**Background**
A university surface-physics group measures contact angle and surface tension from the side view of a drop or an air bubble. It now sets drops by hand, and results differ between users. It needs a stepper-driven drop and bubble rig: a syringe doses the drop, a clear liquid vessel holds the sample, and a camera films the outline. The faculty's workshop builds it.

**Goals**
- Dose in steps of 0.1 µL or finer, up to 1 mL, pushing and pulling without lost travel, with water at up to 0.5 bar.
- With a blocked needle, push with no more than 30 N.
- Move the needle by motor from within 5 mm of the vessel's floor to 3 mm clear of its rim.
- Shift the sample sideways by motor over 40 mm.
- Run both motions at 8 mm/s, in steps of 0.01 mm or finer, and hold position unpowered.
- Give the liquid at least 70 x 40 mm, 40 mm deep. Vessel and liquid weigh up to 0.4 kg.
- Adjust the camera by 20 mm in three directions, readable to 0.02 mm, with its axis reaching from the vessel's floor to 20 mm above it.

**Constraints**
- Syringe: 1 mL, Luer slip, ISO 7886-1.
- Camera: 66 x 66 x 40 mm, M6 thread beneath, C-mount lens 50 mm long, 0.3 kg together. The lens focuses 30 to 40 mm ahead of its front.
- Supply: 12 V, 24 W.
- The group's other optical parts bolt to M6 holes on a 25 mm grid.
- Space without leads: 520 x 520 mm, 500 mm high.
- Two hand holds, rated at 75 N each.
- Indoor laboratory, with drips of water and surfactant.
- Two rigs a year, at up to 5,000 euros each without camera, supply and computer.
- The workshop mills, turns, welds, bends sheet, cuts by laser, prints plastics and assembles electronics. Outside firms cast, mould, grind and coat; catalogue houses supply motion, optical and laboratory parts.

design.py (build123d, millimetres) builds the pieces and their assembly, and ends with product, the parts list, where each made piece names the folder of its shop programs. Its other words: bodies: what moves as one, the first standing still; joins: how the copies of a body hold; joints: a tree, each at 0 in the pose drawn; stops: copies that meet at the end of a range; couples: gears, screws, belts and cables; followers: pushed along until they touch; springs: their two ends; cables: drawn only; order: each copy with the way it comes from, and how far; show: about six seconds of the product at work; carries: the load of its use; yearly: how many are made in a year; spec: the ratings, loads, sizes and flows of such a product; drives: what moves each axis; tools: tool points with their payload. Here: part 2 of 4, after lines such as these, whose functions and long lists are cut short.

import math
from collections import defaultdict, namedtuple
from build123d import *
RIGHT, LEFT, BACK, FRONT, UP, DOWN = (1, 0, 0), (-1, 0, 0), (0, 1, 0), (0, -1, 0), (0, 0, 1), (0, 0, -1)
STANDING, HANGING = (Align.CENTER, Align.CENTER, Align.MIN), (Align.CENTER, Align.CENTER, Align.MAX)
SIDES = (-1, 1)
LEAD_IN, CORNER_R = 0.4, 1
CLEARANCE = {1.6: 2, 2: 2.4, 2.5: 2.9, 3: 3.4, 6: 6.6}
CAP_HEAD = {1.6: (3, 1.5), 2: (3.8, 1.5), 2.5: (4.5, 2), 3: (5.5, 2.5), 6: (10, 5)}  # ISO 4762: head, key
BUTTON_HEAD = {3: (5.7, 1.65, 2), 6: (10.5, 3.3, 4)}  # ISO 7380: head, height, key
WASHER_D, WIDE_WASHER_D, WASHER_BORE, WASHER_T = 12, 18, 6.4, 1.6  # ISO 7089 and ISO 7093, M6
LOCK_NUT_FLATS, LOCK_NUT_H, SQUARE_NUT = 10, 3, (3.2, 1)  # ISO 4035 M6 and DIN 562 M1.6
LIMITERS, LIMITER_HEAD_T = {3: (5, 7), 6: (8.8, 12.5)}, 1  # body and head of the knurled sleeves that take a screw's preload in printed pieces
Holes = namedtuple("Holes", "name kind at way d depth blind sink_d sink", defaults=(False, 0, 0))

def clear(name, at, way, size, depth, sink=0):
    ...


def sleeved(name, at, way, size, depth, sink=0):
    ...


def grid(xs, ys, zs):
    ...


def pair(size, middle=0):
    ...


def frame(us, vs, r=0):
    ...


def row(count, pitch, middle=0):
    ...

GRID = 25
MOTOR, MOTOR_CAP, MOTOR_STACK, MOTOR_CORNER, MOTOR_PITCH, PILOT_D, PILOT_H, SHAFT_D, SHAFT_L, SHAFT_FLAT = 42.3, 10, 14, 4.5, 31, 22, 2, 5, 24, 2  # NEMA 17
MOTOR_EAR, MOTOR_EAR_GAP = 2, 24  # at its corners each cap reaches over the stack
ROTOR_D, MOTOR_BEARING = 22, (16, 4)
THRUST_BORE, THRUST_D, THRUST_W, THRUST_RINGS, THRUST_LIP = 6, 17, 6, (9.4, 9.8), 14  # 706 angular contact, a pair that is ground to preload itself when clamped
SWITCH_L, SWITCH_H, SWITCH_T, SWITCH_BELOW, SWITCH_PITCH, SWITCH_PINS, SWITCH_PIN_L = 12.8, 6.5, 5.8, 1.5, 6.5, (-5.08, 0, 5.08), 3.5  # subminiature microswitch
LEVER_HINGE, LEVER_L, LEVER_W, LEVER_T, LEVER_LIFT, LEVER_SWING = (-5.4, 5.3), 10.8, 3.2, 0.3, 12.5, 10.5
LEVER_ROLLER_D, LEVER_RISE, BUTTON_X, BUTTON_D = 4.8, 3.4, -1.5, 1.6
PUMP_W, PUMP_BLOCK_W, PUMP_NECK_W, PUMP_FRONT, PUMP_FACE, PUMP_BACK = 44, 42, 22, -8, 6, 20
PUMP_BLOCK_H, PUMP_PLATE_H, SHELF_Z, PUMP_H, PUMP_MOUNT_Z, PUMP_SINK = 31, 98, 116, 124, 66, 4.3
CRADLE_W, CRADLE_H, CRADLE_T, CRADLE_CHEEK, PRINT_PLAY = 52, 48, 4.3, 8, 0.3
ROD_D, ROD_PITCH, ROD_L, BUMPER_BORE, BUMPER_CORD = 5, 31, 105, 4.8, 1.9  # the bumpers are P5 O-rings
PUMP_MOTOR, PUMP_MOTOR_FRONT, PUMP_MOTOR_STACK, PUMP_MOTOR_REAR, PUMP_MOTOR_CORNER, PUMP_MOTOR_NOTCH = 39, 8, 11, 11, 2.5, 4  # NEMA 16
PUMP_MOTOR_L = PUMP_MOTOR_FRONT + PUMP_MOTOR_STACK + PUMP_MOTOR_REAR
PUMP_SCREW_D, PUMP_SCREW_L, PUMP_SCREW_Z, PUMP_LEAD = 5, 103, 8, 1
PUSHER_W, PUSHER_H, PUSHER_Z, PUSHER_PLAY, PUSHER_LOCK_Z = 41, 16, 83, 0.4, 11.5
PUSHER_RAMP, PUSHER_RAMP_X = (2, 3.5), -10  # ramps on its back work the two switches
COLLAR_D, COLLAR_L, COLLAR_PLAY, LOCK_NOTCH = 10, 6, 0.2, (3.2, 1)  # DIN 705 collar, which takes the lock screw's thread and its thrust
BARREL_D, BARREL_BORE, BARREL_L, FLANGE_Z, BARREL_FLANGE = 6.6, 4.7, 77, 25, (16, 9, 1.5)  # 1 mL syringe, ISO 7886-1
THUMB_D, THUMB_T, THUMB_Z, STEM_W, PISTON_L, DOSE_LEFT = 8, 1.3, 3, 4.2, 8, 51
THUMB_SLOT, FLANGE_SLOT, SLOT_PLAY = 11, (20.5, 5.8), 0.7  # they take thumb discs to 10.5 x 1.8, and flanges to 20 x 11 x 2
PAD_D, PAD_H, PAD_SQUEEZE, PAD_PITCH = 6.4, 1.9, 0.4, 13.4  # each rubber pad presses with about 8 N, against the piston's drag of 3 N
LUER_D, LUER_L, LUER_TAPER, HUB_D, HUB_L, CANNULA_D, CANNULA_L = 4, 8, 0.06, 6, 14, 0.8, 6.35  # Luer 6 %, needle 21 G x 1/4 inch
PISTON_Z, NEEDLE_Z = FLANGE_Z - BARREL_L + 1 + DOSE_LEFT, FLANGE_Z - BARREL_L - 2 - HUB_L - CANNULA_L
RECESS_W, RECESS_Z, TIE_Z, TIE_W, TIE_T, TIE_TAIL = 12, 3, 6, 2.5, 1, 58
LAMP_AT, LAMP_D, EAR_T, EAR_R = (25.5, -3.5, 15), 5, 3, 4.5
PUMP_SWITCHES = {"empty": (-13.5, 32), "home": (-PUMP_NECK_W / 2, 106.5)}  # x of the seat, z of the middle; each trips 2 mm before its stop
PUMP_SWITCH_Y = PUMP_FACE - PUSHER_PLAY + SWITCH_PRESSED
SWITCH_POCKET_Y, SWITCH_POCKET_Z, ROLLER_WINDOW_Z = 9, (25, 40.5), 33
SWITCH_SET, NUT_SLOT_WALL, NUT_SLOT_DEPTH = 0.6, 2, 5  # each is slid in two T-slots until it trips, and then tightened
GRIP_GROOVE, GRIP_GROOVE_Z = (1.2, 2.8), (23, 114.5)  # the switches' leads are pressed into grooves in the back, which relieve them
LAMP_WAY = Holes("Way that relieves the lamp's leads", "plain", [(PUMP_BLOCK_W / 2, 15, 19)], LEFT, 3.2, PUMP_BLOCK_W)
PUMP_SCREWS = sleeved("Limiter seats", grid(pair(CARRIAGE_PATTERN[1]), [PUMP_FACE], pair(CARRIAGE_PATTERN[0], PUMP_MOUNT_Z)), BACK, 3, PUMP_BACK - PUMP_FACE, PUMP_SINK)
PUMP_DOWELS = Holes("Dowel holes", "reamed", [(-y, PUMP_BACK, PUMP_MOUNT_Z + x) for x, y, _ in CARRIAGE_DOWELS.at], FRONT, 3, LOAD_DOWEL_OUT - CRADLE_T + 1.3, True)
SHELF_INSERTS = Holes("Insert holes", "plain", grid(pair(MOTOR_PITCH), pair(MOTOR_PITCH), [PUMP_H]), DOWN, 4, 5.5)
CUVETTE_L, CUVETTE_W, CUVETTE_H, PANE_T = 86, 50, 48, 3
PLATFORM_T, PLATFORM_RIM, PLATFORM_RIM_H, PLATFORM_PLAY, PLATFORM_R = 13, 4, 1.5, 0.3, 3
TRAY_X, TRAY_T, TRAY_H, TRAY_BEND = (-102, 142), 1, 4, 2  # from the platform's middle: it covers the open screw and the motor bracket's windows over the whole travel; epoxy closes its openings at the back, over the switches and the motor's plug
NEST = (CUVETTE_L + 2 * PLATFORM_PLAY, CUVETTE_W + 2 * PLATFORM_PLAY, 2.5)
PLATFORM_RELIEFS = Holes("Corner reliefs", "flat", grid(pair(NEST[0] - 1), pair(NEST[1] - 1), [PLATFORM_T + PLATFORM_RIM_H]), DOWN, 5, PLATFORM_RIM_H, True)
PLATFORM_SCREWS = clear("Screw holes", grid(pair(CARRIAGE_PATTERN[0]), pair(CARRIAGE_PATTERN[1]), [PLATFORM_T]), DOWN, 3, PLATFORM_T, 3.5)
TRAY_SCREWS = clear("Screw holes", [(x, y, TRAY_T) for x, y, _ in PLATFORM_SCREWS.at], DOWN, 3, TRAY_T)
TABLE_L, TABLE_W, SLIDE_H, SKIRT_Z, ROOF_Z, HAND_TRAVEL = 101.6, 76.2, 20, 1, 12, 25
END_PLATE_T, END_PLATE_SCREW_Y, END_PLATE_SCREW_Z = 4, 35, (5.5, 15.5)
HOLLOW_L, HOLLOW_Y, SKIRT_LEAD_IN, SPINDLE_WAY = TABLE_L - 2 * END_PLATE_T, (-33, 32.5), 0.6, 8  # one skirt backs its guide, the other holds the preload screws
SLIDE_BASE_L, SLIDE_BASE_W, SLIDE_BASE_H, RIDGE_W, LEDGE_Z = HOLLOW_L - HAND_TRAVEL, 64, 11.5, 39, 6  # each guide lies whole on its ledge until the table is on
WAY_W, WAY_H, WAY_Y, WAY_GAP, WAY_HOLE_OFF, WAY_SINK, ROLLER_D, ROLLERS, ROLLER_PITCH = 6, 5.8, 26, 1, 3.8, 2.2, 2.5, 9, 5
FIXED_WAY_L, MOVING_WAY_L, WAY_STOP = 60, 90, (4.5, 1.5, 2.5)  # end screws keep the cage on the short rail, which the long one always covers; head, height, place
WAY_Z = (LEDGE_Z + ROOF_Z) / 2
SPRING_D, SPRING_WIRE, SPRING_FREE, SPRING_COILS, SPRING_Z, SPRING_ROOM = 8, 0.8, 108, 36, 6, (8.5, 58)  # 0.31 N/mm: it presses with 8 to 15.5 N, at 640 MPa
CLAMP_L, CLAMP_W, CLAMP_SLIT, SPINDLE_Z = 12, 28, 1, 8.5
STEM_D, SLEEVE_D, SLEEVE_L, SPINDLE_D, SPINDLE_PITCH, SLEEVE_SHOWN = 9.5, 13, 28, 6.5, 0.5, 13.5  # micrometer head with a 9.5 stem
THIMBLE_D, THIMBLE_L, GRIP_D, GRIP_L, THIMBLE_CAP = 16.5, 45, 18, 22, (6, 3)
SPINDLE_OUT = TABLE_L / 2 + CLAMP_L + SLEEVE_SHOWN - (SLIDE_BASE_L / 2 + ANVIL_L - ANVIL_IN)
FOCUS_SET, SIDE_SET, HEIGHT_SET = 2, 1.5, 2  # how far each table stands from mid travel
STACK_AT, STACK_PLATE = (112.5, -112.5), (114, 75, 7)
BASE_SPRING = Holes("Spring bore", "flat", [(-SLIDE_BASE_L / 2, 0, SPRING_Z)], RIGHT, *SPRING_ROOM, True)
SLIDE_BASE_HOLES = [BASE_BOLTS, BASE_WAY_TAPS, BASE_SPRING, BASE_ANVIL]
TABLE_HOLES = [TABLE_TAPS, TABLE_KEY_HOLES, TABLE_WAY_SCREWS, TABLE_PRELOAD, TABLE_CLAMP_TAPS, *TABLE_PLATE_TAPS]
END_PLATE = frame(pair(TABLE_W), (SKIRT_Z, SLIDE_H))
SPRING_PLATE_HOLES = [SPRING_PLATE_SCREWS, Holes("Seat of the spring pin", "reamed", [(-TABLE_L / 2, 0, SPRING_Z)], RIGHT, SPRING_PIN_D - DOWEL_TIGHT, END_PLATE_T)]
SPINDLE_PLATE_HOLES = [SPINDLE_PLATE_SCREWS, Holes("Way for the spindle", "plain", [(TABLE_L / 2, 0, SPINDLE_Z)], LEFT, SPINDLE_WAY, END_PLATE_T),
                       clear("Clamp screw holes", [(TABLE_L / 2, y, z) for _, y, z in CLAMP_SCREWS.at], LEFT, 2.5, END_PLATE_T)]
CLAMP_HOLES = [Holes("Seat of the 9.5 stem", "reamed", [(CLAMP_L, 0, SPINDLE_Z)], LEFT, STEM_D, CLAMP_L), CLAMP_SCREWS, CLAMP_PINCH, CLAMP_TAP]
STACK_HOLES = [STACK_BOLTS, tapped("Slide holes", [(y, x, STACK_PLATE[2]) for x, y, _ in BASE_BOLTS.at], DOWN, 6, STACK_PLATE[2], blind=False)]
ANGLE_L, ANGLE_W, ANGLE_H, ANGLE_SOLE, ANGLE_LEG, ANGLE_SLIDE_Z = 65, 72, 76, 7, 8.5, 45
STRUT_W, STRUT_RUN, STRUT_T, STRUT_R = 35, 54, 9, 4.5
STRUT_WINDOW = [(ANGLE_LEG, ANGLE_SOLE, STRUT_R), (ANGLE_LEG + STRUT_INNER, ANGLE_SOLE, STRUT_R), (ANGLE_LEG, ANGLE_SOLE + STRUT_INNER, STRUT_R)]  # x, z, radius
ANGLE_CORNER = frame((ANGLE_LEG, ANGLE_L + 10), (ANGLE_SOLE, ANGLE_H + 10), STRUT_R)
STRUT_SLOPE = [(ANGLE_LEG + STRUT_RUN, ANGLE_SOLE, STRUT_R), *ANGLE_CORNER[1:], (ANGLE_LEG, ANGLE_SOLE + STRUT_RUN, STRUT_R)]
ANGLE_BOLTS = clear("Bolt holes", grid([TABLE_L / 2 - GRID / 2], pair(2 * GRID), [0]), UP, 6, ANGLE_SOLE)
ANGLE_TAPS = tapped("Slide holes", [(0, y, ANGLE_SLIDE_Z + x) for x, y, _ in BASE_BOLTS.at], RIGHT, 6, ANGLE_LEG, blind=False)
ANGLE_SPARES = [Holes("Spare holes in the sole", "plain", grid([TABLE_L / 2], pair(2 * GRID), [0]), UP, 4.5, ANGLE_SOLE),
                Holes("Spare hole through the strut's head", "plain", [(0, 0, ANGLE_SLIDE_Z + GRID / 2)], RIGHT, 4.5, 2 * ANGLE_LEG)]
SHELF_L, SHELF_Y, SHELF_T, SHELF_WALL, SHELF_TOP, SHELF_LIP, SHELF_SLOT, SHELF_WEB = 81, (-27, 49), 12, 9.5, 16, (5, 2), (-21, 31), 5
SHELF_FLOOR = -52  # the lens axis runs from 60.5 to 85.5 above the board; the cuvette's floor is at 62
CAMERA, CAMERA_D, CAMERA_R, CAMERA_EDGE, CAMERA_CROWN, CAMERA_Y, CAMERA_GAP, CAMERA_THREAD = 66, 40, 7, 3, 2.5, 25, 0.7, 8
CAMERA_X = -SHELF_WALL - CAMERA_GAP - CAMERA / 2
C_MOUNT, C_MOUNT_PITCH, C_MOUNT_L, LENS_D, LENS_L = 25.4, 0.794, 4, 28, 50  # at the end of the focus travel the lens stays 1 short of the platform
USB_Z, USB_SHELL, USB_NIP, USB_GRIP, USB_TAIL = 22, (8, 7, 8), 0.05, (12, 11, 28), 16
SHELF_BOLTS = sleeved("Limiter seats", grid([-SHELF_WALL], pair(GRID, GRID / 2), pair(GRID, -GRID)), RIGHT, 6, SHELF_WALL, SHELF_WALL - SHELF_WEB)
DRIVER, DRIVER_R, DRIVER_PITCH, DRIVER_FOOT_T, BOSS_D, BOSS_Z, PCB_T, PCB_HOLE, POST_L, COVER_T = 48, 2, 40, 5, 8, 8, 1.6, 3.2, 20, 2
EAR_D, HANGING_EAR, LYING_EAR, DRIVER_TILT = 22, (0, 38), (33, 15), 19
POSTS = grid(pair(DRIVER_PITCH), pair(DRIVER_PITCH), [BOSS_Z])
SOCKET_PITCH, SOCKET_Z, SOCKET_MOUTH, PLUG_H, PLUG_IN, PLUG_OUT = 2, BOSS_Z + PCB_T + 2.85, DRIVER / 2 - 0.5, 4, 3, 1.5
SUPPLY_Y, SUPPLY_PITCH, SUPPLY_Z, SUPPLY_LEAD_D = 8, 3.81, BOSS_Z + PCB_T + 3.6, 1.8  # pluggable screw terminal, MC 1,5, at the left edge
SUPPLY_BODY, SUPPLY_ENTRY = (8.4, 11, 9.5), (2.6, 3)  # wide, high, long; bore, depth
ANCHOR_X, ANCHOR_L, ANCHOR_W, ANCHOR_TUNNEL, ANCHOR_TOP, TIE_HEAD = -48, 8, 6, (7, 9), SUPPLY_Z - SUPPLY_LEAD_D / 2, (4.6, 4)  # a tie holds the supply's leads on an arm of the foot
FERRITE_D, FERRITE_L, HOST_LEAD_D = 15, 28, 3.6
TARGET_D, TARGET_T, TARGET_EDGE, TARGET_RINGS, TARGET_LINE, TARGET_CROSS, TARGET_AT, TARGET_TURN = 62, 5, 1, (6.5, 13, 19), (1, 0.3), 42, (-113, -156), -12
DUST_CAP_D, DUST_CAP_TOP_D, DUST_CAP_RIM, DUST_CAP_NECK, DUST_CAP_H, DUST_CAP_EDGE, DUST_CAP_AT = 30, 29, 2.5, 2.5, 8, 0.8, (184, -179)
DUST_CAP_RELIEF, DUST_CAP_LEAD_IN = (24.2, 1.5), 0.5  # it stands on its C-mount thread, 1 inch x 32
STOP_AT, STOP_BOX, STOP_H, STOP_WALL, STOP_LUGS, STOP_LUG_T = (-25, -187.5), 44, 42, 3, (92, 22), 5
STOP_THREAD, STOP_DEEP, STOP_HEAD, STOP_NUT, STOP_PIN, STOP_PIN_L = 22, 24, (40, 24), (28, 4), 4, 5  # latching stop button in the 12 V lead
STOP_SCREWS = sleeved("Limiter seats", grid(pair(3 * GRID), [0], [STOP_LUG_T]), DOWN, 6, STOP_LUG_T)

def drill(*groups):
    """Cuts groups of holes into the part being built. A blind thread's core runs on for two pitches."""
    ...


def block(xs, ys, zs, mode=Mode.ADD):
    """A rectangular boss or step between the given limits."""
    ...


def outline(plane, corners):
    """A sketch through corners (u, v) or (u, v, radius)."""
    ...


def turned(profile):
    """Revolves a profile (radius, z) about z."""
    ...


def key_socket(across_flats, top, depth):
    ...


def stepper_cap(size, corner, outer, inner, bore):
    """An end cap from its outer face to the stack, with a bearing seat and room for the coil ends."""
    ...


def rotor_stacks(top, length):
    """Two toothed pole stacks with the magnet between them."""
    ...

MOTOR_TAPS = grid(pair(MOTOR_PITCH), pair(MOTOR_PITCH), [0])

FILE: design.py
def make_switch_case():
    """The origin is midway between its holes, on the side that the screws' heads bear on; the lever lies at +y."""
    top = SWITCH_H - SWITCH_BELOW
    with BuildPart() as case:
        block(pair(SWITCH_L), (-SWITCH_BELOW, top), (0, SWITCH_T))
        chamfer(case.edges().filter_by(Axis.Z), 0.4)
        drill(clear("Screw holes", grid(pair(SWITCH_PITCH), [0], [0]), UP, 1.6, SWITCH_T))
        block(pair(BUTTON_D + 0.9, BUTTON_X), (top - 2.8, top), pair(BUTTON_D + 0.1, SWITCH_T / 2), Mode.SUBTRACT)  # the button's guide
        with Locations((*LEVER_HINGE, SWITCH_T / 2)):
            Cylinder(2 * LEVER_T + 0.05, LEVER_W + 0.2, mode=Mode.SUBTRACT)
        with BuildSketch(Plane.XY.offset(SWITCH_T - 1.2)):  # the joint of case and cover
            with Locations((0, top - SWITCH_H / 2)):
                Rectangle(SWITCH_L, SWITCH_H)
                Rectangle(SWITCH_L - 0.4, SWITCH_H - 0.4, mode=Mode.SUBTRACT)
        extrude(amount=0.15, mode=Mode.SUBTRACT)
    return case.part


def make_switch_terminals():
    with BuildPart() as tabs:
        for x in SWITCH_PINS:
            block(pair(0.5, x), (-SWITCH_BELOW - SWITCH_PIN_L, -SWITCH_BELOW), pair(1.2, SWITCH_T / 2))
    return tabs.part


def make_switch_lever():
    """The lever at rest, with its roller and the button that follows it."""
    foot, under = SWITCH_H - SWITCH_BELOW - 1, LEVER_HINGE[1] + (BUTTON_X - LEVER_HINGE[0]) * math.tan(math.radians(LEVER_LIFT))
    with BuildPart() as lever:
        with Locations(Location((*LEVER_HINGE, SWITCH_T / 2), (0, 0, LEVER_LIFT))):
            Cylinder(2 * LEVER_T, LEVER_W)
            block((0, LEVER_L), pair(LEVER_T), pair(LEVER_W))
            for z in pair(LEVER_W - LEVER_T):
                block(pair(2, LEVER_L), (-LEVER_T / 2, LEVER_RISE + 0.75), pair(LEVER_T, z))
            with Locations((LEVER_L, LEVER_RISE)):
                Cylinder(LEVER_ROLLER_D / 2, LEVER_W - 2 * LEVER_T)
                Cylinder(2 * LEVER_T, LEVER_W + 0.4)
        with Locations(Plane((BUTTON_X, foot, SWITCH_T / 2), z_dir=BACK)):
            Cylinder(BUTTON_D / 2, under - 0.1 - foot, align=STANDING)
    return lever.part


# ================================================================ Pump
def padded_slot(width, back, floor, thickness):
    """A slot with a lead-in at the front, and a recess in its roof for the pads that press what lies in it on to its floor."""
    roof, mouth = floor + thickness + SLOT_PLAY, PUMP_FRONT + 1
    side = [(PUMP_FRONT, floor - LEAD_IN), (mouth, floor), (back, floor), (back, roof), (mouth, roof), (PUMP_FRONT, roof + LEAD_IN)]
    extrude(outline(Plane.YZ, side), width / 2, both=True, mode=Mode.SUBTRACT)
    block(pair(width), pair(PAD_D + 2 * PRINT_PLAY), (roof, pad_seat(floor, thickness)), Mode.SUBTRACT)


def pad_seat(floor, thickness):
    return floor + thickness + PAD_H - PAD_SQUEEZE


def switch_seats():
    """The lower switch's pocket, with a window for its roller; and for both switches, T-slots for their nuts and a groove for their leads."""
    seat, (flats, height) = PUMP_SWITCHES["empty"][0], SQUARE_NUT
    block((-PUMP_W / 2, seat), (SWITCH_POCKET_Y, PUMP_BACK), SWITCH_POCKET_Z, Mode.SUBTRACT)
    block(pair(LEVER_W + 4 * PRINT_PLAY, seat - SWITCH_T / 2), (PUMP_FACE, SWITCH_POCKET_Y), (ROLLER_WINDOW_Z, SWITCH_POCKET_Z[1]), Mode.SUBTRACT)
    for x, middle in PUMP_SWITCHES.values():
        for z in pair(SWITCH_PITCH, middle):
            block((x, x + NUT_SLOT_DEPTH), (PUMP_SWITCH_Y - SWITCH_SET - CLEARANCE[1.6] / 2, PUMP_BACK), pair(CLEARANCE[1.6], z), Mode.SUBTRACT)
            block((x + NUT_SLOT_WALL, x + NUT_SLOT_WALL + height + PRINT_PLAY), (PUMP_SWITCH_Y - SWITCH_SET - flats / 2, PUMP_BACK), pair(flats + PRINT_PLAY, z), Mode.SUBTRACT)
    for z in GRIP_GROOVE_Z:
        block(pair(PUMP_W), (PUMP_BACK - GRIP_GROOVE[1], PUMP_BACK), pair(GRIP_GROOVE[0], z), Mode.SUBTRACT)


def make_pump_frame():
    lamp_x, lamp_y, lamp_z = LAMP_AT
    slot = BARREL_D + PRINT_PLAY
    with BuildPart() as body:
        block(pair(PUMP_W), (PUMP_FACE, PUMP_BACK), (PUMP_BLOCK_H, PUMP_PLATE_H))
        block(pair(PUMP_BLOCK_W), (PUMP_FRONT, PUMP_BACK), (0, PUMP_BLOCK_H))
        block(pair(PUMP_NECK_W), (PUMP_FACE, PUMP_BACK), (PUMP_PLATE_H, SHELF_Z))
        block(pair(PUMP_BLOCK_W), pair(2 * PUMP_BACK), (SHELF_Z, PUMP_H))
        switch_seats()
        edge, tip = PUMP_BLOCK_W / 2, lamp_x + EAR_R  # the lamp's ear
        extrude(outline(Plane.XY.offset(lamp_z), [(edge, PUMP_FRONT), (tip, PUMP_FRONT, EAR_R - 0.5), (tip, lamp_y + 2, 4), (edge, lamp_y + 3 + tip - edge)]), EAR_T, dir=DOWN)
        # The syringe goes in from the front: a trough for the barrel, a slot for its flange, and two ways for the tie.
        drill(Holes("Trough", "plain", [(0, 0, 0)], UP, slot, PUMP_BLOCK_H))
        block(pair(slot), (PUMP_FRONT, 0), (0, PUMP_BLOCK_H), Mode.SUBTRACT)
        block(pair(RECESS_W), (PUMP_FRONT, -1), (RECESS_Z, FLANGE_Z - 2), Mode.SUBTRACT)
        padded_slot(*FLANGE_SLOT, FLANGE_Z, BARREL_FLANGE[2])
        for s in SIDES:
            block(pair(TIE_T + 1, s * (BARREL_D + TIE_T) / 2), (PUMP_FRONT, PUMP_BACK), pair(TIE_W + 1, TIE_Z), Mode.SUBTRACT)
        drill(Holes("Rod seats", "plain", grid(pair(ROD_PITCH), [0], [PUMP_H]), DOWN, ROD_D + PRINT_PLAY, ROD_L),
              Holes("Seat of the motor's pilot", "plain", [(0, 0, PUMP_H)], DOWN, PILOT_D + 2 * PRINT_PLAY, PILOT_H + 0.4),
              Holes("Way for the screw", "plain", [(0, 0, PUMP_H)], DOWN, PUMP_SCREW_D + 2, PUMP_H - SHELF_Z),
              Holes("Lamp seat", "plain", [LAMP_AT], DOWN, LAMP_D + PRINT_PLAY, EAR_T), PUMP_SCREWS, PUMP_DOWELS, SHELF_INSERTS, LAMP_WAY)
    return body.part


def make_pump_cradle():
    with BuildPart() as cradle:
        block(pair(CRADLE_W), (-CRADLE_CHEEK, CRADLE_T), pair(CRADLE_H))
        block(pair(PUMP_W + 2 * PRINT_PLAY), (-CRADLE_CHEEK, 0), pair(CRADLE_H), Mode.SUBTRACT)
        drill(sleeved("Limiter seats", [(x, 0, z - PUMP_MOUNT_Z) for x, _, z in PUMP_SCREWS.at], BACK, 3, CRADLE_T),
              clear("Ways for the dowels", [(x, 0, z - PUMP_MOUNT_Z) for x, _, z in PUMP_DOWELS.at], BACK, 3, CRADLE_T))
    return cradle.part


def make_pusher():
    back, (deep, high), stem = PUMP_FACE - PUSHER_PLAY, PUSHER_RAMP, STEM_W / 2 + PRINT_PLAY
    collar = (PUSHER_LOCK_Z - COLLAR_L / 2, PUSHER_LOCK_Z + COLLAR_L / 2 + COLLAR_PLAY)
    with BuildPart() as pusher:
        block(pair(PUSHER_W), (PUMP_FRONT, back), (0, PUSHER_H))
        chamfer(pusher.edges().filter_by(Axis.Z).group_by(Axis.Y)[0], 2)
        for z, way in ((0, 1), (PUSHER_H, -1)):
            extrude(outline(Plane.YZ.offset(PUSHER_RAMP_X), [(back - deep, z), (back, z), (back, z + way * high)]), PUSHER_W / 2, dir=LEFT, mode=Mode.SUBTRACT)
        # T-slot for the plunger: a flared way for its stem, and over it the slot for its thumb disc
        half = [(stem + 1.5, PUMP_FRONT), (stem, PUMP_FRONT + 2), (stem, 0)]
        extrude(outline(Plane.XY, half + [(-x, y) for x, y in reversed(half)]), THUMB_Z, dir=UP, mode=Mode.SUBTRACT)
        padded_slot(THUMB_SLOT, back, THUMB_Z, THUMB_T)
        block(pair(COLLAR_D + COLLAR_PLAY), (0, back), collar, Mode.SUBTRACT)  # the collar goes in from behind
        drill(Holes("End of the stem's way", "plain", [(0, 0, 0)], UP, 2 * stem, THUMB_Z),
              Holes("Collar seat", "plain", [(0, 0, collar[0])], UP, COLLAR_D + COLLAR_PLAY, collar[1] - collar[0]),
              Holes("Rod bores", "plain", grid(pair(ROD_PITCH), [0], [0]), UP, ROD_D + PUSHER_PLAY, PUSHER_H),
              Holes("Screw seat", "plain", [(0, 0, PUSHER_H)], DOWN, PUMP_SCREW_D + PRINT_PLAY, PUSHER_H - PUMP_SCREW_Z),
              clear("Lock screw way", [(0, PUMP_FRONT, PUSHER_LOCK_Z)], BACK, 3, -PUMP_FRONT))
    return pusher.part


def make_collar():
    with BuildPart() as collar:
        turned(frame((PUMP_SCREW_D / 2 + 0.02, COLLAR_D / 2), pair(COLLAR_L)))
        drill(Holes("Thread", "plain", [(0, -COLLAR_D / 2, 0)], BACK, 3, COLLAR_D / 2))
    return collar.part


def make_pad():
    """A rubber dome; z = 0 is its adhesive face."""
    with BuildPart() as pad:
        with BuildSketch(Plane.XZ):
            with BuildLine():
                Polyline((0, PAD_H), (0, 0), (PAD_D / 2, 0))
                TangentArc((0, PAD_H), (PAD_D / 2, 0), tangent=RIGHT)
            make_face()
        revolve(axis=Axis.Z)
    return pad.part


def make_guide_rod():
    with BuildPart() as rod:
        Cylinder(ROD_D / 2, ROD_L, align=STANDING)
        chamfer(rod.edges().filter_by(GeomType.CIRCLE), LEAD_IN)
    return rod.part


def make_pump_motor_front():
    with BuildPart() as cap:
        stepper_cap(PUMP_MOTOR, PUMP_MOTOR_CORNER, 0, -PUMP_MOTOR_FRONT, 10)
        drill(clear("Screw holes", MOTOR_TAPS, DOWN, 3, PUMP_MOTOR_FRONT + MOTOR_EAR))
    return cap.part


def make_pump_motor_rear():
    with BuildPart() as cap:
        stepper_cap(PUMP_MOTOR, PUMP_MOTOR_CORNER, -PUMP_MOTOR_L, PUMP_MOTOR_REAR - PUMP_MOTOR_L, PUMP_SCREW_D + 2)
        with Locations(*[(1.1 * x, 1.1 * y, -PUMP_MOTOR_L) for x, y, _ in MOTOR_TAPS]):  # corner notches for the screw heads
            Cylinder(5.4, PUMP_MOTOR_NOTCH, align=STANDING, mode=Mode.SUBTRACT)
        drill(clear("Screw holes", [(x, y, -PUMP_MOTOR_L) for x, y, _ in MOTOR_TAPS], UP, 3, PUMP_MOTOR_REAR + MOTOR_EAR))
    return cap.part


def make_pump_rotor():
    """The rotor's hollow shaft is the screw's nut."""
    with BuildPart() as rotor:
        with Locations((0, 0, -PUMP_MOTOR_FRONT - PUMP_MOTOR_STACK / 2)):
            Cylinder(4, PUMP_MOTOR_STACK + 13.5)
            Cylinder(5, PUMP_MOTOR_STACK + 5.9)
        rotor_stacks(-PUMP_MOTOR_FRONT, PUMP_MOTOR_STACK)
        Hole(PUMP_SCREW_D / 2 + 0.03)
    return rotor.part


def make_pump_screw():
    with BuildPart() as screw:
        Cylinder(PUMP_SCREW_D / 2, PUMP_SCREW_L, align=STANDING)
        chamfer(screw.edges().filter_by(GeomType.CIRCLE), LEAD_IN)
        block(pair(PUMP_SCREW_D), (-PUMP_SCREW_D, LOCK_NOTCH[1] - PUMP_SCREW_D / 2), pair(LOCK_NOTCH[0], PUSHER_LOCK_Z - PUMP_SCREW_Z), Mode.SUBTRACT)  # the lock screw's tip fills this notch
    return screw.part


def make_barrel():
    tip = -BARREL_L - LUER_L
    with BuildPart() as barrel:
        with BuildSketch():
            SlotOverall(*BARREL_FLANGE[:2])
            Circle(BARREL_BORE / 2, mode=Mode.SUBTRACT)
        extrude(amount=BARREL_FLANGE[2])
        turned([(BARREL_BORE / 2, 0), (BARREL_BORE / 2, 1 - BARREL_L), (0.9, 1 - BARREL_L), (0.9, tip), (LUER_D / 2, tip), ((LUER_D + LUER_TAPER * LUER_L) / 2, -BARREL_L), (BARREL_D / 2, -BARREL_L), (BARREL_D / 2, 0)])
        for k in range(11):  # a tick for each 0.1 mL
            block(pair(3), (-BARREL_D, 0.15 - BARREL_D / 2), pair(0.4, 1 - BARREL_L + k * 5.76), Mode.SUBTRACT)
    return barrel.part


def make_plunger():
    length = PUSHER_Z + THUMB_Z - PISTON_Z
    with BuildPart() as plunger:
        with BuildSketch(Plane.XY.offset(PISTON_L)):
            Rectangle(STEM_W, 1.2)
            Rectangle(1.2, STEM_W)
        extrude(amount=length - PISTON_L)
        turned(frame((0, THUMB_D / 2), (length, length + THUMB_T)))
        turned(frame((0, 1), (2, PISTON_L)))
    return plunger.part


def make_piston():
    r = BARREL_BORE / 2
    with BuildPart() as piston:
        turned([(0, 0), (r, 0), (r, 1.5), (r - 0.3, 2), (r - 0.3, PISTON_L - 2), (r, PISTON_L - 1.5), (r, PISTON_L), (1, PISTON_L), (1, 2), (0, 2)])
    return piston.part


def make_needle():
    """Its origin is the tip of the syringe's Luer cone."""
    grip = LUER_L - 2
    end, mouth = grip - HUB_L, (LUER_D + LUER_TAPER * grip) / 2
    with BuildPart() as needle:
        turned([(mouth, grip), (LUER_D / 2, 0), (LUER_D / 2, -1), (0.25, -4), (0.25, end - CANNULA_L), (CANNULA_D / 2, end - CANNULA_L), (CANNULA_D / 2, end), (1.4, end), (HUB_D / 2 - 0.2, -1), (HUB_D / 2, grip)])
    return needle.part


def make_tie():
    r = BARREL_D / 2
    with BuildPart() as tie:
        with BuildSketch():
            Circle(r + TIE_T)
            Rectangle(2 * (r + TIE_T), PUMP_BACK + TIE_T, align=(Align.CENTER, Align.MIN))
            Circle(r, mode=Mode.SUBTRACT)
            Rectangle(2 * r, PUMP_BACK, align=(Align.CENTER, Align.MIN), mode=Mode.SUBTRACT)
        extrude(amount=TIE_W / 2, both=True)
        block((1.5, RECESS_W / 2 - 0.3), (PUMP_FRONT - 1.5, -r), pair(4.6))
        block((2, TIE_TAIL), pair(TIE_T, PUMP_FRONT - 0.8), pair(TIE_W))
    return tie.part


def make_lamp():
    with BuildPart() as lamp:
        turned([(0, 0), (2.9, 0), (2.9, 1), (LAMP_D / 2, 1), (LAMP_D / 2, 8.6, 2.4), (0, 8.6)])
        for s in SIDES:
            block(pair(0.5, s * 1.25), pair(0.5), (-4, 0))
    return lamp.part


def make_bumper():
    with BuildPart() as ring:
        Torus((BUMPER_BORE + BUMPER_CORD) / 2, BUMPER_CORD / 2)
    return ring.part


# ================================================================ Cuvette
PANES = {"long": (CUVETTE_L, CUVETTE_H), "end": (CUVETTE_W - 2 * PANE_T, CUVETTE_H), "floor": (CUVETTE_L - 2 * PANE_T, CUVETTE_W - 2 * PANE_T)}


def pane(which):
    with BuildPart() as sheet:
        with BuildSketch():
            Rectangle(*PANES[which])
        extrude(amount=PANE_T)
    return sheet.part


def make_long_pane():
    return pane("long")


def make_end_pane():
    return pane("end")


def make_floor_pane():
    return pane("floor")


def make_platform():
    with BuildPart() as platform:
        with BuildSketch():
            RectangleRounded(CUVETTE_L + 2 * PLATFORM_RIM, CUVETTE_W + 2 * PLATFORM_RIM, PLATFORM_R)
        extrude(amount=PLATFORM_T + PLATFORM_RIM_H)
        with BuildSketch(Plane.XY.offset(PLATFORM_T)):
            RectangleRounded(*NEST)
        extrude(amount=PLATFORM_RIM_H, mode=Mode.SUBTRACT)
        drill(PLATFORM_RELIEFS, PLATFORM_SCREWS)
    return platform.part


def tray_section(plane, us):
    """A floor with a rim folded up at each end."""
    (a, b), t, h, r = us, TRAY_T, TRAY_H, TRAY_BEND
    return outline(plane, [(a, 0, r), (b, 0, r), (b, h), (b - t, h), (b - t, t, r - t), (a + t, t, r - t), (a + t, h), (a, h)])


def make_drip_tray():
    """A folded sheet; its side rims stop at the platform's ends, so that it is no wider than the platform."""
    (a, b), length, width = TRAY_X, CUVETTE_L + 2 * PLATFORM_RIM, CUVETTE_W + 2 * PLATFORM_RIM
    flat = width / 2 - TRAY_BEND
    with BuildPart() as tray:
        extrude(tray_section(Plane.XZ, TRAY_X), flat, both=True)
        extrude(tray_section(Plane.YZ.offset(a + TRAY_BEND), pair(width)), b - a - 2 * TRAY_BEND)
        for s in SIDES:
            block(pair(length + 2), (s * flat, s * width / 2), (0, TRAY_H), Mode.SUBTRACT)
        block(pair(length), pair(width), (0, TRAY_T))
        drill(TRAY_SCREWS)
    return tray.part


# ================================================================ Hand slides
def make_stack_plate():
    with BuildPart() as plate:
        with BuildSketch():
            RectangleRounded(*STACK_PLATE[:2], CORNER_R)
        extrude(amount=STACK_PLATE[2])
        drill(*STACK_HOLES)
    return plate.part


def make_slide_base():
    with BuildPart() as base:
        block(pair(SLIDE_BASE_L), pair(SLIDE_BASE_W), (0, LEDGE_Z))
        block(pair(SLIDE_BASE_L), pair(RIDGE_W), (LEDGE_Z, SLIDE_BASE_H))
        drill(*SLIDE_BASE_HOLES)
    return base.part


def make_slide_table():
    """A channel, open at both ends."""
    (a, b), lead = HOLLOW_Y, SKIRT_LEAD_IN
    with BuildPart() as table:
        block(pair(HOLLOW_L), pair(TABLE_W), (SKIRT_Z, SLIDE_H))
        hollow = [(a - lead, SKIRT_Z), (b + lead, SKIRT_Z), (b, SKIRT_Z + lead), (b, ROOF_Z), (a, ROOF_Z), (a, SKIRT_Z + lead)]
        extrude(outline(Plane.YZ, hollow), HOLLOW_L / 2, both=True, mode=Mode.SUBTRACT)
        drill(*TABLE_HOLES)
    return table.part


def end_plate(side, holes):
    """It closes one end of the table, and is the slide's stop."""
    with BuildPart() as plate:
        extrude(outline(Plane.YZ.offset(side * HOLLOW_L / 2), END_PLATE), side * END_PLATE_T)
        drill(*holes)
    return plate.part


def make_spring_plate():
    return end_plate(-1, SPRING_PLATE_HOLES)


def make_spindle_plate():
    return end_plate(1, SPINDLE_PLATE_HOLES)


def make_clamp():
    with BuildPart() as clamp:
        extrude(outline(Plane.YZ, frame(pair(CLAMP_W), (SKIRT_Z, SLIDE_H), CORNER_R)), CLAMP_L)
        drill(*CLAMP_HOLES)
        block((0, CLAMP_L), (-CLAMP_W / 2, 0), pair(CLAMP_SLIT, SPINDLE_Z), Mode.SUBTRACT)
    return clamp.part


def roller_way(side, zs, length):
    """One rail of a crossed roller guide, about the rollers' line, with its V-groove."""
    vee, face, back = ROLLER_D / math.sqrt(2), side * WAY_GAP / 2, side * (WAY_GAP / 2 + WAY_W)
    edge = vee - WAY_GAP / 2
    extrude(outline(Plane.YZ, [(face, zs[0]), (back, zs[0]), (back, zs[1]), (face, zs[1]), (face, edge), (side * vee, 0), (face, -edge)]), length / 2, both=True)


FIXED_WAY_HOLES = clear("Screw holes", grid(row(3, GRID), [-WAY_HOLE_OFF], [LEDGE_Z - WAY_Z + WAY_H]), DOWN, 2, WAY_H, WAY_SINK)
MOVING_WAY_TAPS = grid(row(3, GRID), [WAY_HOLE_OFF], [ROOF_Z - WAY_Z])


def make_fixed_way():
    with BuildPart() as way:
        roller_way(-1, (LEDGE_Z - WAY_Z, LEDGE_Z - WAY_Z + WAY_H), FIXED_WAY_L)
        head, height, place = WAY_STOP
        with Locations(*[Plane((s * FIXED_WAY_L / 2, -place, 0), z_dir=(s, 0, 0)) for s in SIDES]):  # the end screws' heads close the groove
            Cylinder(head / 2, height, align=STANDING)
        drill(FIXED_WAY_HOLES)
    return way.part


def make_moving_way():
    with BuildPart() as way:
        roller_way(1, (ROOF_Z - WAY_Z - WAY_H, ROOF_Z - WAY_Z), MOVING_WAY_L)
        drill(Holes("Threads", "plain", MOVING_WAY_TAPS, DOWN, 3, WAY_H))
    return way.part


def make_roller_cage():
    with BuildPart() as cage:
        Box(ROLLERS * ROLLER_PITCH, 0.4, WAY_H - 1)
        with Locations(*[Location((x, 0, 0), (45 if k % 2 else -45, 0, 0)) for k, x in enumerate(row(ROLLERS, ROLLER_PITCH))]):
            Cylinder(ROLLER_D / 2 - 0.02, ROLLER_D - 0.2)
    return cage.part


def spring_length(offset):
    return BASE_SPRING.depth + HAND_TRAVEL / 2 - offset


def return_spring(offset):
    with BuildPart() as spring:
        turned(frame((SPRING_D / 2 - SPRING_WIRE, SPRING_D / 2), (0, spring_length(offset))))
    return spring.part


def make_focus_spring():
    return return_spring(FOCUS_SET)


def make_side_spring():
    return return_spring(SIDE_SET)


def make_height_spring():
    return return_spring(HEIGHT_SET)


def make_sleeve():
    """z = 0 is the shoulder that seats on the clamp."""
    r = SLEEVE_D / 2
    with BuildPart() as sleeve:
        turned([(SPINDLE_D / 2, -CLAMP_L), (STEM_D / 2 - LEAD_IN, -CLAMP_L), (STEM_D / 2, LEAD_IN - CLAMP_L), (STEM_D / 2, 0), (r, 0), (r, SLEEVE_L), (SPINDLE_D / 2, SLEEVE_L)])
        with Locations(*[(0, r, z) for z in row(HAND_TRAVEL + 1, 1, SLEEVE_SHOWN)]):  # a tick for each millimetre, and the datum line
            Box(3, 0.5, 0.2, mode=Mode.SUBTRACT)
        block(pair(0.2), (r - 0.35, r), pair(HAND_TRAVEL, SLEEVE_SHOWN), Mode.SUBTRACT)
    return sleeve.part


def make_thimble():
    """Thimble and spindle; z = 0 is the thimble's reading edge."""
    s, bore, r, grip, cap = SPINDLE_D / 2, SLEEVE_D / 2 + 0.1, THIMBLE_D / 2, GRIP_D / 2, THIMBLE_CAP[0] / 2
    with BuildPart() as thimble:
        turned([(0, -SPINDLE_OUT), (s, -SPINDLE_OUT), (s, SLEEVE_L), (bore, SLEEVE_L), (bore, 0), (bore + 0.5, 0), (r, 5), (r, 16), (r - 0.3, 16.3), (r, 16.6), (r, THIMBLE_L - GRIP_L), (grip, THIMBLE_L - GRIP_L + 0.7),
                (grip, THIMBLE_L - 1), (grip - 1, THIMBLE_L), (cap, THIMBLE_L), (cap, THIMBLE_L + THIMBLE_CAP[1], 0.8), (0, THIMBLE_L + THIMBLE_CAP[1])])
        with Locations((0, 0, 5.5)):  # fifty ticks of 0.01
            with PolarLocations(r, 50):
                Box(0.4, 0.2, 4, mode=Mode.SUBTRACT)
    return thimble.part


def make_angle_bracket():
    with BuildPart() as bracket:
        block((0, ANGLE_L), pair(ANGLE_W), (0, ANGLE_H))
        for s in SIDES:  # only the sole and the leg are left beside the strut
            extrude(outline(Plane.XZ.offset(s * STRUT_W / 2), ANGLE_CORNER), s * ANGLE_W, mode=Mode.SUBTRACT)
        for opening in (STRUT_SLOPE, STRUT_WINDOW):
            extrude(outline(Plane.XZ, opening), STRUT_W / 2, both=True, mode=Mode.SUBTRACT)
        drill(ANGLE_BOLTS, ANGLE_TAPS, *ANGLE_SPARES)
    return bracket.part


# ================================================================ Camera
def make_shelf():
    with BuildPart() as shelf:
        side = [(0, SHELF_FLOOR - SHELF_T), (0, SHELF_TOP), (-SHELF_WALL, SHELF_TOP), (-SHELF_WALL, SHELF_FLOOR, 2), (-SHELF_L, SHELF_FLOOR), (-SHELF_L, SHELF_FLOOR - SHELF_T)]
        extrude(outline(Plane.XZ.offset(-SHELF_Y[0]), side), SHELF_Y[1] - SHELF_Y[0], dir=BACK)
        block((-SHELF_L, -SHELF_WALL), (SHELF_Y[0], SHELF_Y[0] + SHELF_LIP[0]), (SHELF_FLOOR, SHELF_FLOOR + SHELF_LIP[1]))
        with BuildSketch(Plane.XY.offset(SHELF_FLOOR)):
            with Locations((CAMERA_X, sum(SHELF_SLOT) / 2)):
                SlotOverall(SHELF_SLOT[1] - SHELF_SLOT[0], CLEARANCE[6], rotation=90)
        extrude(amount=-SHELF_T, mode=Mode.SUBTRACT)
        drill(SHELF_BOLTS)
    return shelf.part


def make_camera():
    """It stands on z = 0 and looks along +y."""
    with BuildPart() as camera:
        extrude(outline(Plane.XZ, frame(pair(CAMERA), (0, CAMERA), CAMERA_R)), CAMERA_D / 2, both=True)
        crown = (CAMERA**2 / 4 + CAMERA_CROWN**2) / (2 * CAMERA_CROWN)
        with BuildSketch():  # its back is crowned from side to side
            with Locations((0, crown - CAMERA_D / 2)):
                Circle(crown)
        extrude(amount=CAMERA + 1, both=True, mode=Mode.INTERSECT)
        fillet([e for e in camera.edges() if abs(e.center().Y) > CAMERA_D / 4], CAMERA_EDGE)
        with BuildSketch(Plane.XZ):  # the seam between the case's halves
            with Locations((0, CAMERA / 2)):
                Rectangle(CAMERA + 2, CAMERA + 2)
                RectangleRounded(CAMERA - 0.8, CAMERA - 0.8, CAMERA_R - 0.4, mode=Mode.SUBTRACT)
        extrude(amount=0.25, both=True, mode=Mode.SUBTRACT)
        drill(Holes("C-mount", "plain", [(0, CAMERA_D / 2, CAMERA / 2)], FRONT, C_MOUNT, 12), Holes("Mounting thread", "plain", [(0, 0, 0)], UP, 6, CAMERA_THREAD))  # M6
        block((-CAMERA / 2, USB_SHELL[2] - CAMERA / 2), pair(USB_SHELL[0]), pair(USB_SHELL[1] - USB_NIP, USB_Z), Mode.SUBTRACT)  # USB B socket, whose springs nip the shell
    return camera.part


def make_lens():
    r, m = LENS_D / 2, C_MOUNT / 2
    with BuildPart() as lens:
        turned([(0, 0), (m - 2, 0), (m - 2, -C_MOUNT_L), (m, -C_MOUNT_L), (m, 0), (r + 1.5, 0), (r + 1.5, 8), (r, 8), (r, 24), (r + 0.7, 24.5), (r + 0.7, 36), (r - 0.5, 36.5), (r - 0.5, LENS_L - 12),
                (r, LENS_L - 11.5), (r, LENS_L), (r - 2, LENS_L), (r - 3, LENS_L - 4), (0, LENS_L - 3)])
    return lens.part


def make_usb_plug():
    with BuildPart() as plug:
        block(pair(USB_SHELL[0]), pair(USB_SHELL[1]), (-USB_SHELL[2], 0))
        extrude(outline(Plane.XY, frame(pair(USB_GRIP[0]), pair(USB_GRIP[1]), 2.5)), USB_GRIP[2])
        with Locations((0, 0, USB_GRIP[2])):
            Cone(4.2, 3, USB_TAIL, align=STANDING)
    return plug.part


# ================================================================ Drivers and loose things
def driver_foot(ear):
    with BuildPart() as foot:
        with BuildSketch():
            RectangleRounded(DRIVER, DRIVER, DRIVER_R)
            add(SlotArc(Edge.make_line((0, ear[1]) if ear[0] > ear[1] else (ear[0], 0), ear), EAR_D, mode=Mode.PRIVATE) & Rectangle(4 * DRIVER, 4 * DRIVER, mode=Mode.PRIVATE))
            with Locations(ear):
                Circle(LIMITERS[6][0] / 2, mode=Mode.SUBTRACT)
        extrude(amount=DRIVER_FOOT_T)
        with Locations(*POSTS):
            Cylinder(BOSS_D / 2 - 0.1, BOSS_Z - DRIVER_FOOT_T, align=HANGING)
        drill(Holes("Insert holes", "plain", POSTS, DOWN, 4, BOSS_Z - 1.5))
    return foot.part


def make_hanging_foot():
    return driver_foot(HANGING_EAR)


def make_lying_foot():
    across = pair(ANCHOR_W, SUPPLY_Y)
    with BuildPart() as foot:
        add(driver_foot(LYING_EAR))
        block((ANCHOR_X, -DRIVER / 2), across, (0, DRIVER_FOOT_T))
        block(pair(ANCHOR_L, ANCHOR_X), across, (0, ANCHOR_TOP))
        block(pair(TIE_W + 1, ANCHOR_X), across, ANCHOR_TUNNEL, Mode.SUBTRACT)
    return foot.part


def make_supply_tie():
    """It goes through the anchor's tunnel and over the two leads."""
    low, high = ANCHOR_TUNNEL[1], ANCHOR_TOP + SUPPLY_LEAD_D
    with BuildPart() as tie:
        extrude(outline(Plane.YZ, frame(pair(ANCHOR_W + 2 * TIE_T), (low - TIE_T, high + TIE_T), TIE_T)), TIE_W / 2, both=True)
        block(pair(TIE_W), pair(ANCHOR_W), (low, high), Mode.SUBTRACT)
        block(pair(TIE_HEAD[0]), pair(TIE_HEAD[0]), (high, high + TIE_HEAD[1]))
    return tie.part


def driver_plate(thickness, hole):
    with BuildPart() as plate:
        with BuildSketch():
            RectangleRounded(DRIVER, DRIVER, DRIVER_R)
            with GridLocations(DRIVER_PITCH, DRIVER_PITCH, 2, 2):
                Circle(hole / 2, mode=Mode.SUBTRACT)
        extrude(amount=thickness)
    return plate.part


def make_driver_board():
    return driver_plate(PCB_T, PCB_HOLE)


def make_driver_cover():
    return driver_plate(COVER_T, CLEARANCE[3])


def make_post():
    with BuildPart() as post:
        with BuildSketch():
            RegularPolygon(5.5 / 2, 6, major_radius=False)
        extrude(amount=POST_L)
        Cylinder(1.5, 6, align=HANGING)
        drill(Holes("Thread", "plain", [(0, 0, POST_L)], DOWN, 3, 6))
    return post.part


def plug(count):
    """A JST PH housing; its origin is the socket's mouth, and its wires leave toward +z."""
    with BuildPart() as housing:
        block(pair(count * SOCKET_PITCH + 0.3), pair(PLUG_H), (-PLUG_IN, PLUG_OUT))
        chamfer(housing.edges().group_by(Axis.Z)[0], LEAD_IN)
        block(pair(count * SOCKET_PITCH + 1.4), pair(PLUG_H + 0.5), (PLUG_OUT - 1, PLUG_OUT))  # the rim that it is pulled by
        drill(Holes("Contact ways", "plain", grid(row(count, SOCKET_PITCH), [0], [-PLUG_IN]), UP, 0.8, PLUG_IN))
    return housing.part

def make_supply_plug():
    """Its origin is the header's mouth; the leads leave toward +z, and the clamp screws are at +y."""
    (wide, high, long), low = SUPPLY_BODY, BOSS_Z + PCB_T - SUPPLY_Z
    with BuildPart() as housing:
        block(pair(wide), (low, low + high), (0, long))
        chamfer(housing.edges().filter_by(Axis.X).group_by(Axis.Y)[-1], 1)
        drill(Holes("Lead entries", "plain", grid(pair(SUPPLY_PITCH), [0], [long]), DOWN, *SUPPLY_ENTRY),
              Holes("Wells of the clamp screws", "plain", grid(pair(SUPPLY_PITCH), [low + high], [long / 2]), FRONT, 2.8, 2))
    return housing.part


def make_ferrite():
    with BuildPart() as bead:
        turned([(HOST_LEAD_D / 2, -FERRITE_L / 2), (FERRITE_D / 2, -FERRITE_L / 2, 2.5), (FERRITE_D / 2, FERRITE_L / 2, 2.5), (HOST_LEAD_D / 2, FERRITE_L / 2)])
    return bead.part


def make_stop_box():
    """Open below, where the board closes it."""
    inner = STOP_BOX - 2 * STOP_WALL
    with BuildPart() as box:
        extrude(outline(Plane.XY, frame(pair(STOP_LUGS[0]), pair(STOP_LUGS[1]), 4)), STOP_LUG_T)
        extrude(outline(Plane.XY, frame(pair(STOP_BOX), pair(STOP_BOX), 4)), STOP_H)
        extrude(outline(Plane.XY, frame(pair(inner), pair(inner), 2)), STOP_H - STOP_WALL, mode=Mode.SUBTRACT)
        for s in SIDES:  # each lead is pressed into its own way, which relieves it
            block(pair(SUPPLY_LEAD_D, s * STOP_PIN), (-STOP_BOX / 2, -inner / 2), (0, SUPPLY_LEAD_D + 0.5), Mode.SUBTRACT)
        drill(STOP_SCREWS, Holes("Button hole", "plain", [(0, 0, STOP_H)], DOWN, STOP_THREAD + PRINT_PLAY, STOP_WALL))
    return box.part


def make_stop_button():
    """z = 0 is the collar's face that seats on the box."""
    r, (head, high) = STOP_THREAD / 2, STOP_HEAD
    with BuildPart() as button:
        turned([(0, -STOP_DEEP), (r, -STOP_DEEP), (r, 0), (r + 3.5, 0), (r + 3.5, 3), (r, 3), (r, 9), (head / 2, 12), (head / 2, high - 3, 2), (0, high)])
        for s in SIDES:
            block(pair(2.8, s * STOP_PIN), pair(0.8), (-STOP_DEEP - STOP_PIN_L, -STOP_DEEP))
    return button.part


def make_stop_nut():
    with BuildPart() as nut:
        turned(frame((STOP_THREAD / 2, STOP_NUT[0] / 2), (-STOP_NUT[1], 0)))
    return nut.part


def make_target():
    width, depth = TARGET_LINE
    with BuildPart() as target:
        Cylinder(TARGET_D / 2, TARGET_T, align=STANDING)
        chamfer(target.edges().group_by(Axis.Z)[-1], TARGET_EDGE)
        with BuildSketch(Plane.XY.offset(TARGET_T)):  # the rings and cross that it is read by
            for r in reversed(TARGET_RINGS):
                Circle(r + width / 2)
                Circle(r - width / 2, mode=Mode.SUBTRACT)
            for turn in (0, 90):
                SlotCenterToCenter(TARGET_CROSS, width, rotation=turn)
        extrude(amount=-depth, mode=Mode.SUBTRACT)
    return target.part


def make_dust_cap():
    """z = 0 is the face that seats on the camera."""
    r, top, neck, m = DUST_CAP_D / 2, DUST_CAP_TOP_D / 2, DUST_CAP_RIM + DUST_CAP_NECK, C_MOUNT / 2
    core, relief = DUST_CAP_RELIEF[0] / 2, DUST_CAP_RELIEF[1]
    with BuildPart() as cap:
        spigot = [(0, -C_MOUNT_L), (m - DUST_CAP_LEAD_IN, -C_MOUNT_L), (m, DUST_CAP_LEAD_IN - C_MOUNT_L), (m, -relief), (core, -relief), (core, 0)]
        turned(spigot + [(r, 0), (r, DUST_CAP_RIM), (m, DUST_CAP_RIM), (m, neck), (top, neck), (top, DUST_CAP_H - DUST_CAP_EDGE), (top - DUST_CAP_EDGE, DUST_CAP_H), (0, DUST_CAP_H)])
    return cap.part


# ================================================================ Standard parts
def shank(size, length):
    return [(0, -length), (size * 0.39, -length), (size / 2, size * 0.11 - length), (size / 2, 0)]


def cap_screw(size, length):
    head, key = CAP_HEAD[size]
    with BuildPart() as screw:
        turned(shank(size, length) + [(head / 2, 0), (head / 2, size * 0.9), (head / 2 - size * 0.08, size), (0, size)])
        key_socket(key, size, size * 0.55)
    return screw.part


def button_screw(size, length):
    head, height, key = BUTTON_HEAD[size]
    with BuildPart() as screw:
        turned(shank(size, length) + [(head / 2, 0), (head / 2, height * 0.15), (head * 0.45, height * 0.4), (head * 0.34, height * 0.75), (head * 0.25, height), (0, height)])
        key_socket(key, height, height * 0.6)
    return screw.part


def set_screw(size, length):
    with BuildPart() as screw:
        turned(shank(size, length) + [(0, 0)])
        key_socket(size / 2, 0, 2)
    return screw.part


def dowel(d, length):
    with BuildPart() as pin:
        Cylinder(d / 2, length, align=STANDING)
        chamfer(pin.edges().filter_by(GeomType.CIRCLE), d / 10)
    return pin.part


def limiter(size, length):
    body, head = LIMITERS[size]
    with BuildPart() as sleeve:
        turned(frame((CLEARANCE[size] / 2, body / 2), (-length, 0)))
        turned(frame((CLEARANCE[size] / 2, head / 2), (0, LIMITER_HEAD_T)))
    return sleeve.part


def insert(size, length):
    with BuildPart() as bush:
        turned(frame((size / 2, size / 2 + 0.5), (-length, 0)))
    return bush.part


def washer(d):
    with BuildPart() as ring:
        turned(frame((WASHER_BORE / 2, d / 2), (0, WASHER_T)))
    return ring.part


def make_lock_nut():
    with BuildPart() as nut:
        with BuildSketch():
            RegularPolygon(LOCK_NUT_FLATS / 2, 6, major_radius=False)
            Circle(THRUST_BORE / 2, mode=Mode.SUBTRACT)
        extrude(amount=LOCK_NUT_H)
    return nut.part


def make_square_nut():
    flats, height = SQUARE_NUT
    with BuildPart() as nut:
        Box(flats, flats, height, align=STANDING)
        Hole(1.6 / 2)
    return nut.part


# ================================================================ Where each copy stands, what it moves with, and when it goes in
PLACES, BODIES = defaultdict(list), defaultdict(list, frame=[])
JOINS, JOINTS, STOPS, COUPLES, FOLLOWERS, SPRINGS, DRIVES = [], [], [], [], [], [], []
WORLD = Location()


def at(origin, z=UP, x=None):
    return Plane(origin, x_dir=x, z_dir=z).location


def point(where, *p):
    return [round(v, 3) for v in (where * Pos(*p)).position]


def heading(where, way):
    return [round(b - a, 3) + 0.0 for a, b in zip(where.position, (where * Pos(*way)).position)]


def put(piece, where, body="frame"):
    PLACES[piece].append(where)
    BODIES[body].append(f"{piece}-{len(PLACES[piece])}")
    return BODIES[body][-1]


def step(names, where=WORLD, way=UP, travel=30):
    return {"put": [names] if isinstance(names, str) else names, "from": heading(where, way), "travel": travel}


def group(name, steps, where=WORLD, way=UP, travel=60):
    return [{"group": name, "steps": steps}, step("@" + name, where, way, travel)]


def seat(piece, where, points, out, body="frame", rise=0, travel=30):
    """Puts one copy at each point, raised along the way that it comes from."""
    return step([put(piece, where * at(Vector(p) + Vector(out) * rise, out), body) for p in points], where, out, travel)


def screws(piece, where, holes, body="frame", over=0):
    """Screws from the holes' mouths, their heads in the counterbores or on top of what lies over them."""
    return seat(piece, where, holes.at, -Vector(holes.way), body, over - holes.sink)


def bolts(piece, where, points, out, body="frame", under="Washer"):
    return [seat(under, where, points, out, body, travel=5), seat(piece, where, points, out, body, WASHER_T, travel=26)]


def pressed(a_step, into):
    JOINS.extend([name, into, "press"] for name in a_step["put"])
    return a_step


def limiters(piece, where, holes, into, body="frame"):
    """Melted in against a flat plate, each ends flush with its seat however that came off the printer; its knurl holds the plastic."""
    return pressed(screws(piece, where, holes, body), into)


def limit_switch(name, where, body, worked_by, way=DOWN):
    case, terminals, lever = put("Switch", where, body), put("Switch terminals", where, body), put("Switch lever", where, name + " lever")
    JOINTS.append({"name": name, "type": "hinge", "on": body, "moves": name + " lever", "at": point(where, *LEVER_HINGE, SWITCH_T / 2), "axis": heading(where, DOWN), "range": [0, LEVER_SWING]})
    FOLLOWERS.append({"joint": name, "between": [lever, worked_by], "toward": -1})
    return [step([case, terminals, lever], where, way, 20), seat("Screw M1.6x10", where, grid(pair(SWITCH_PITCH), [0], [0]), DOWN, body)]


def stepper(kind, where, body, front, stack, rear, size):
    """The standing parts of a stepper; the stator comes first."""
    return [put(f"{kind} stator", where, body), put(f"{kind} coils", where, body), put(f"{kind} front cap", where, body), put(f"{kind} rear cap", where, body),
            put(f"{kind} bearing", where * Pos(0, 0, 3 - front), body), put(f"{kind} bearing", where * Pos(0, 0, -front - stack - 3 - MOTOR_BEARING[1]), body),
            put(f"{kind} socket", where * Pos(size / 2, 0, -front - stack - rear / 2), body)]
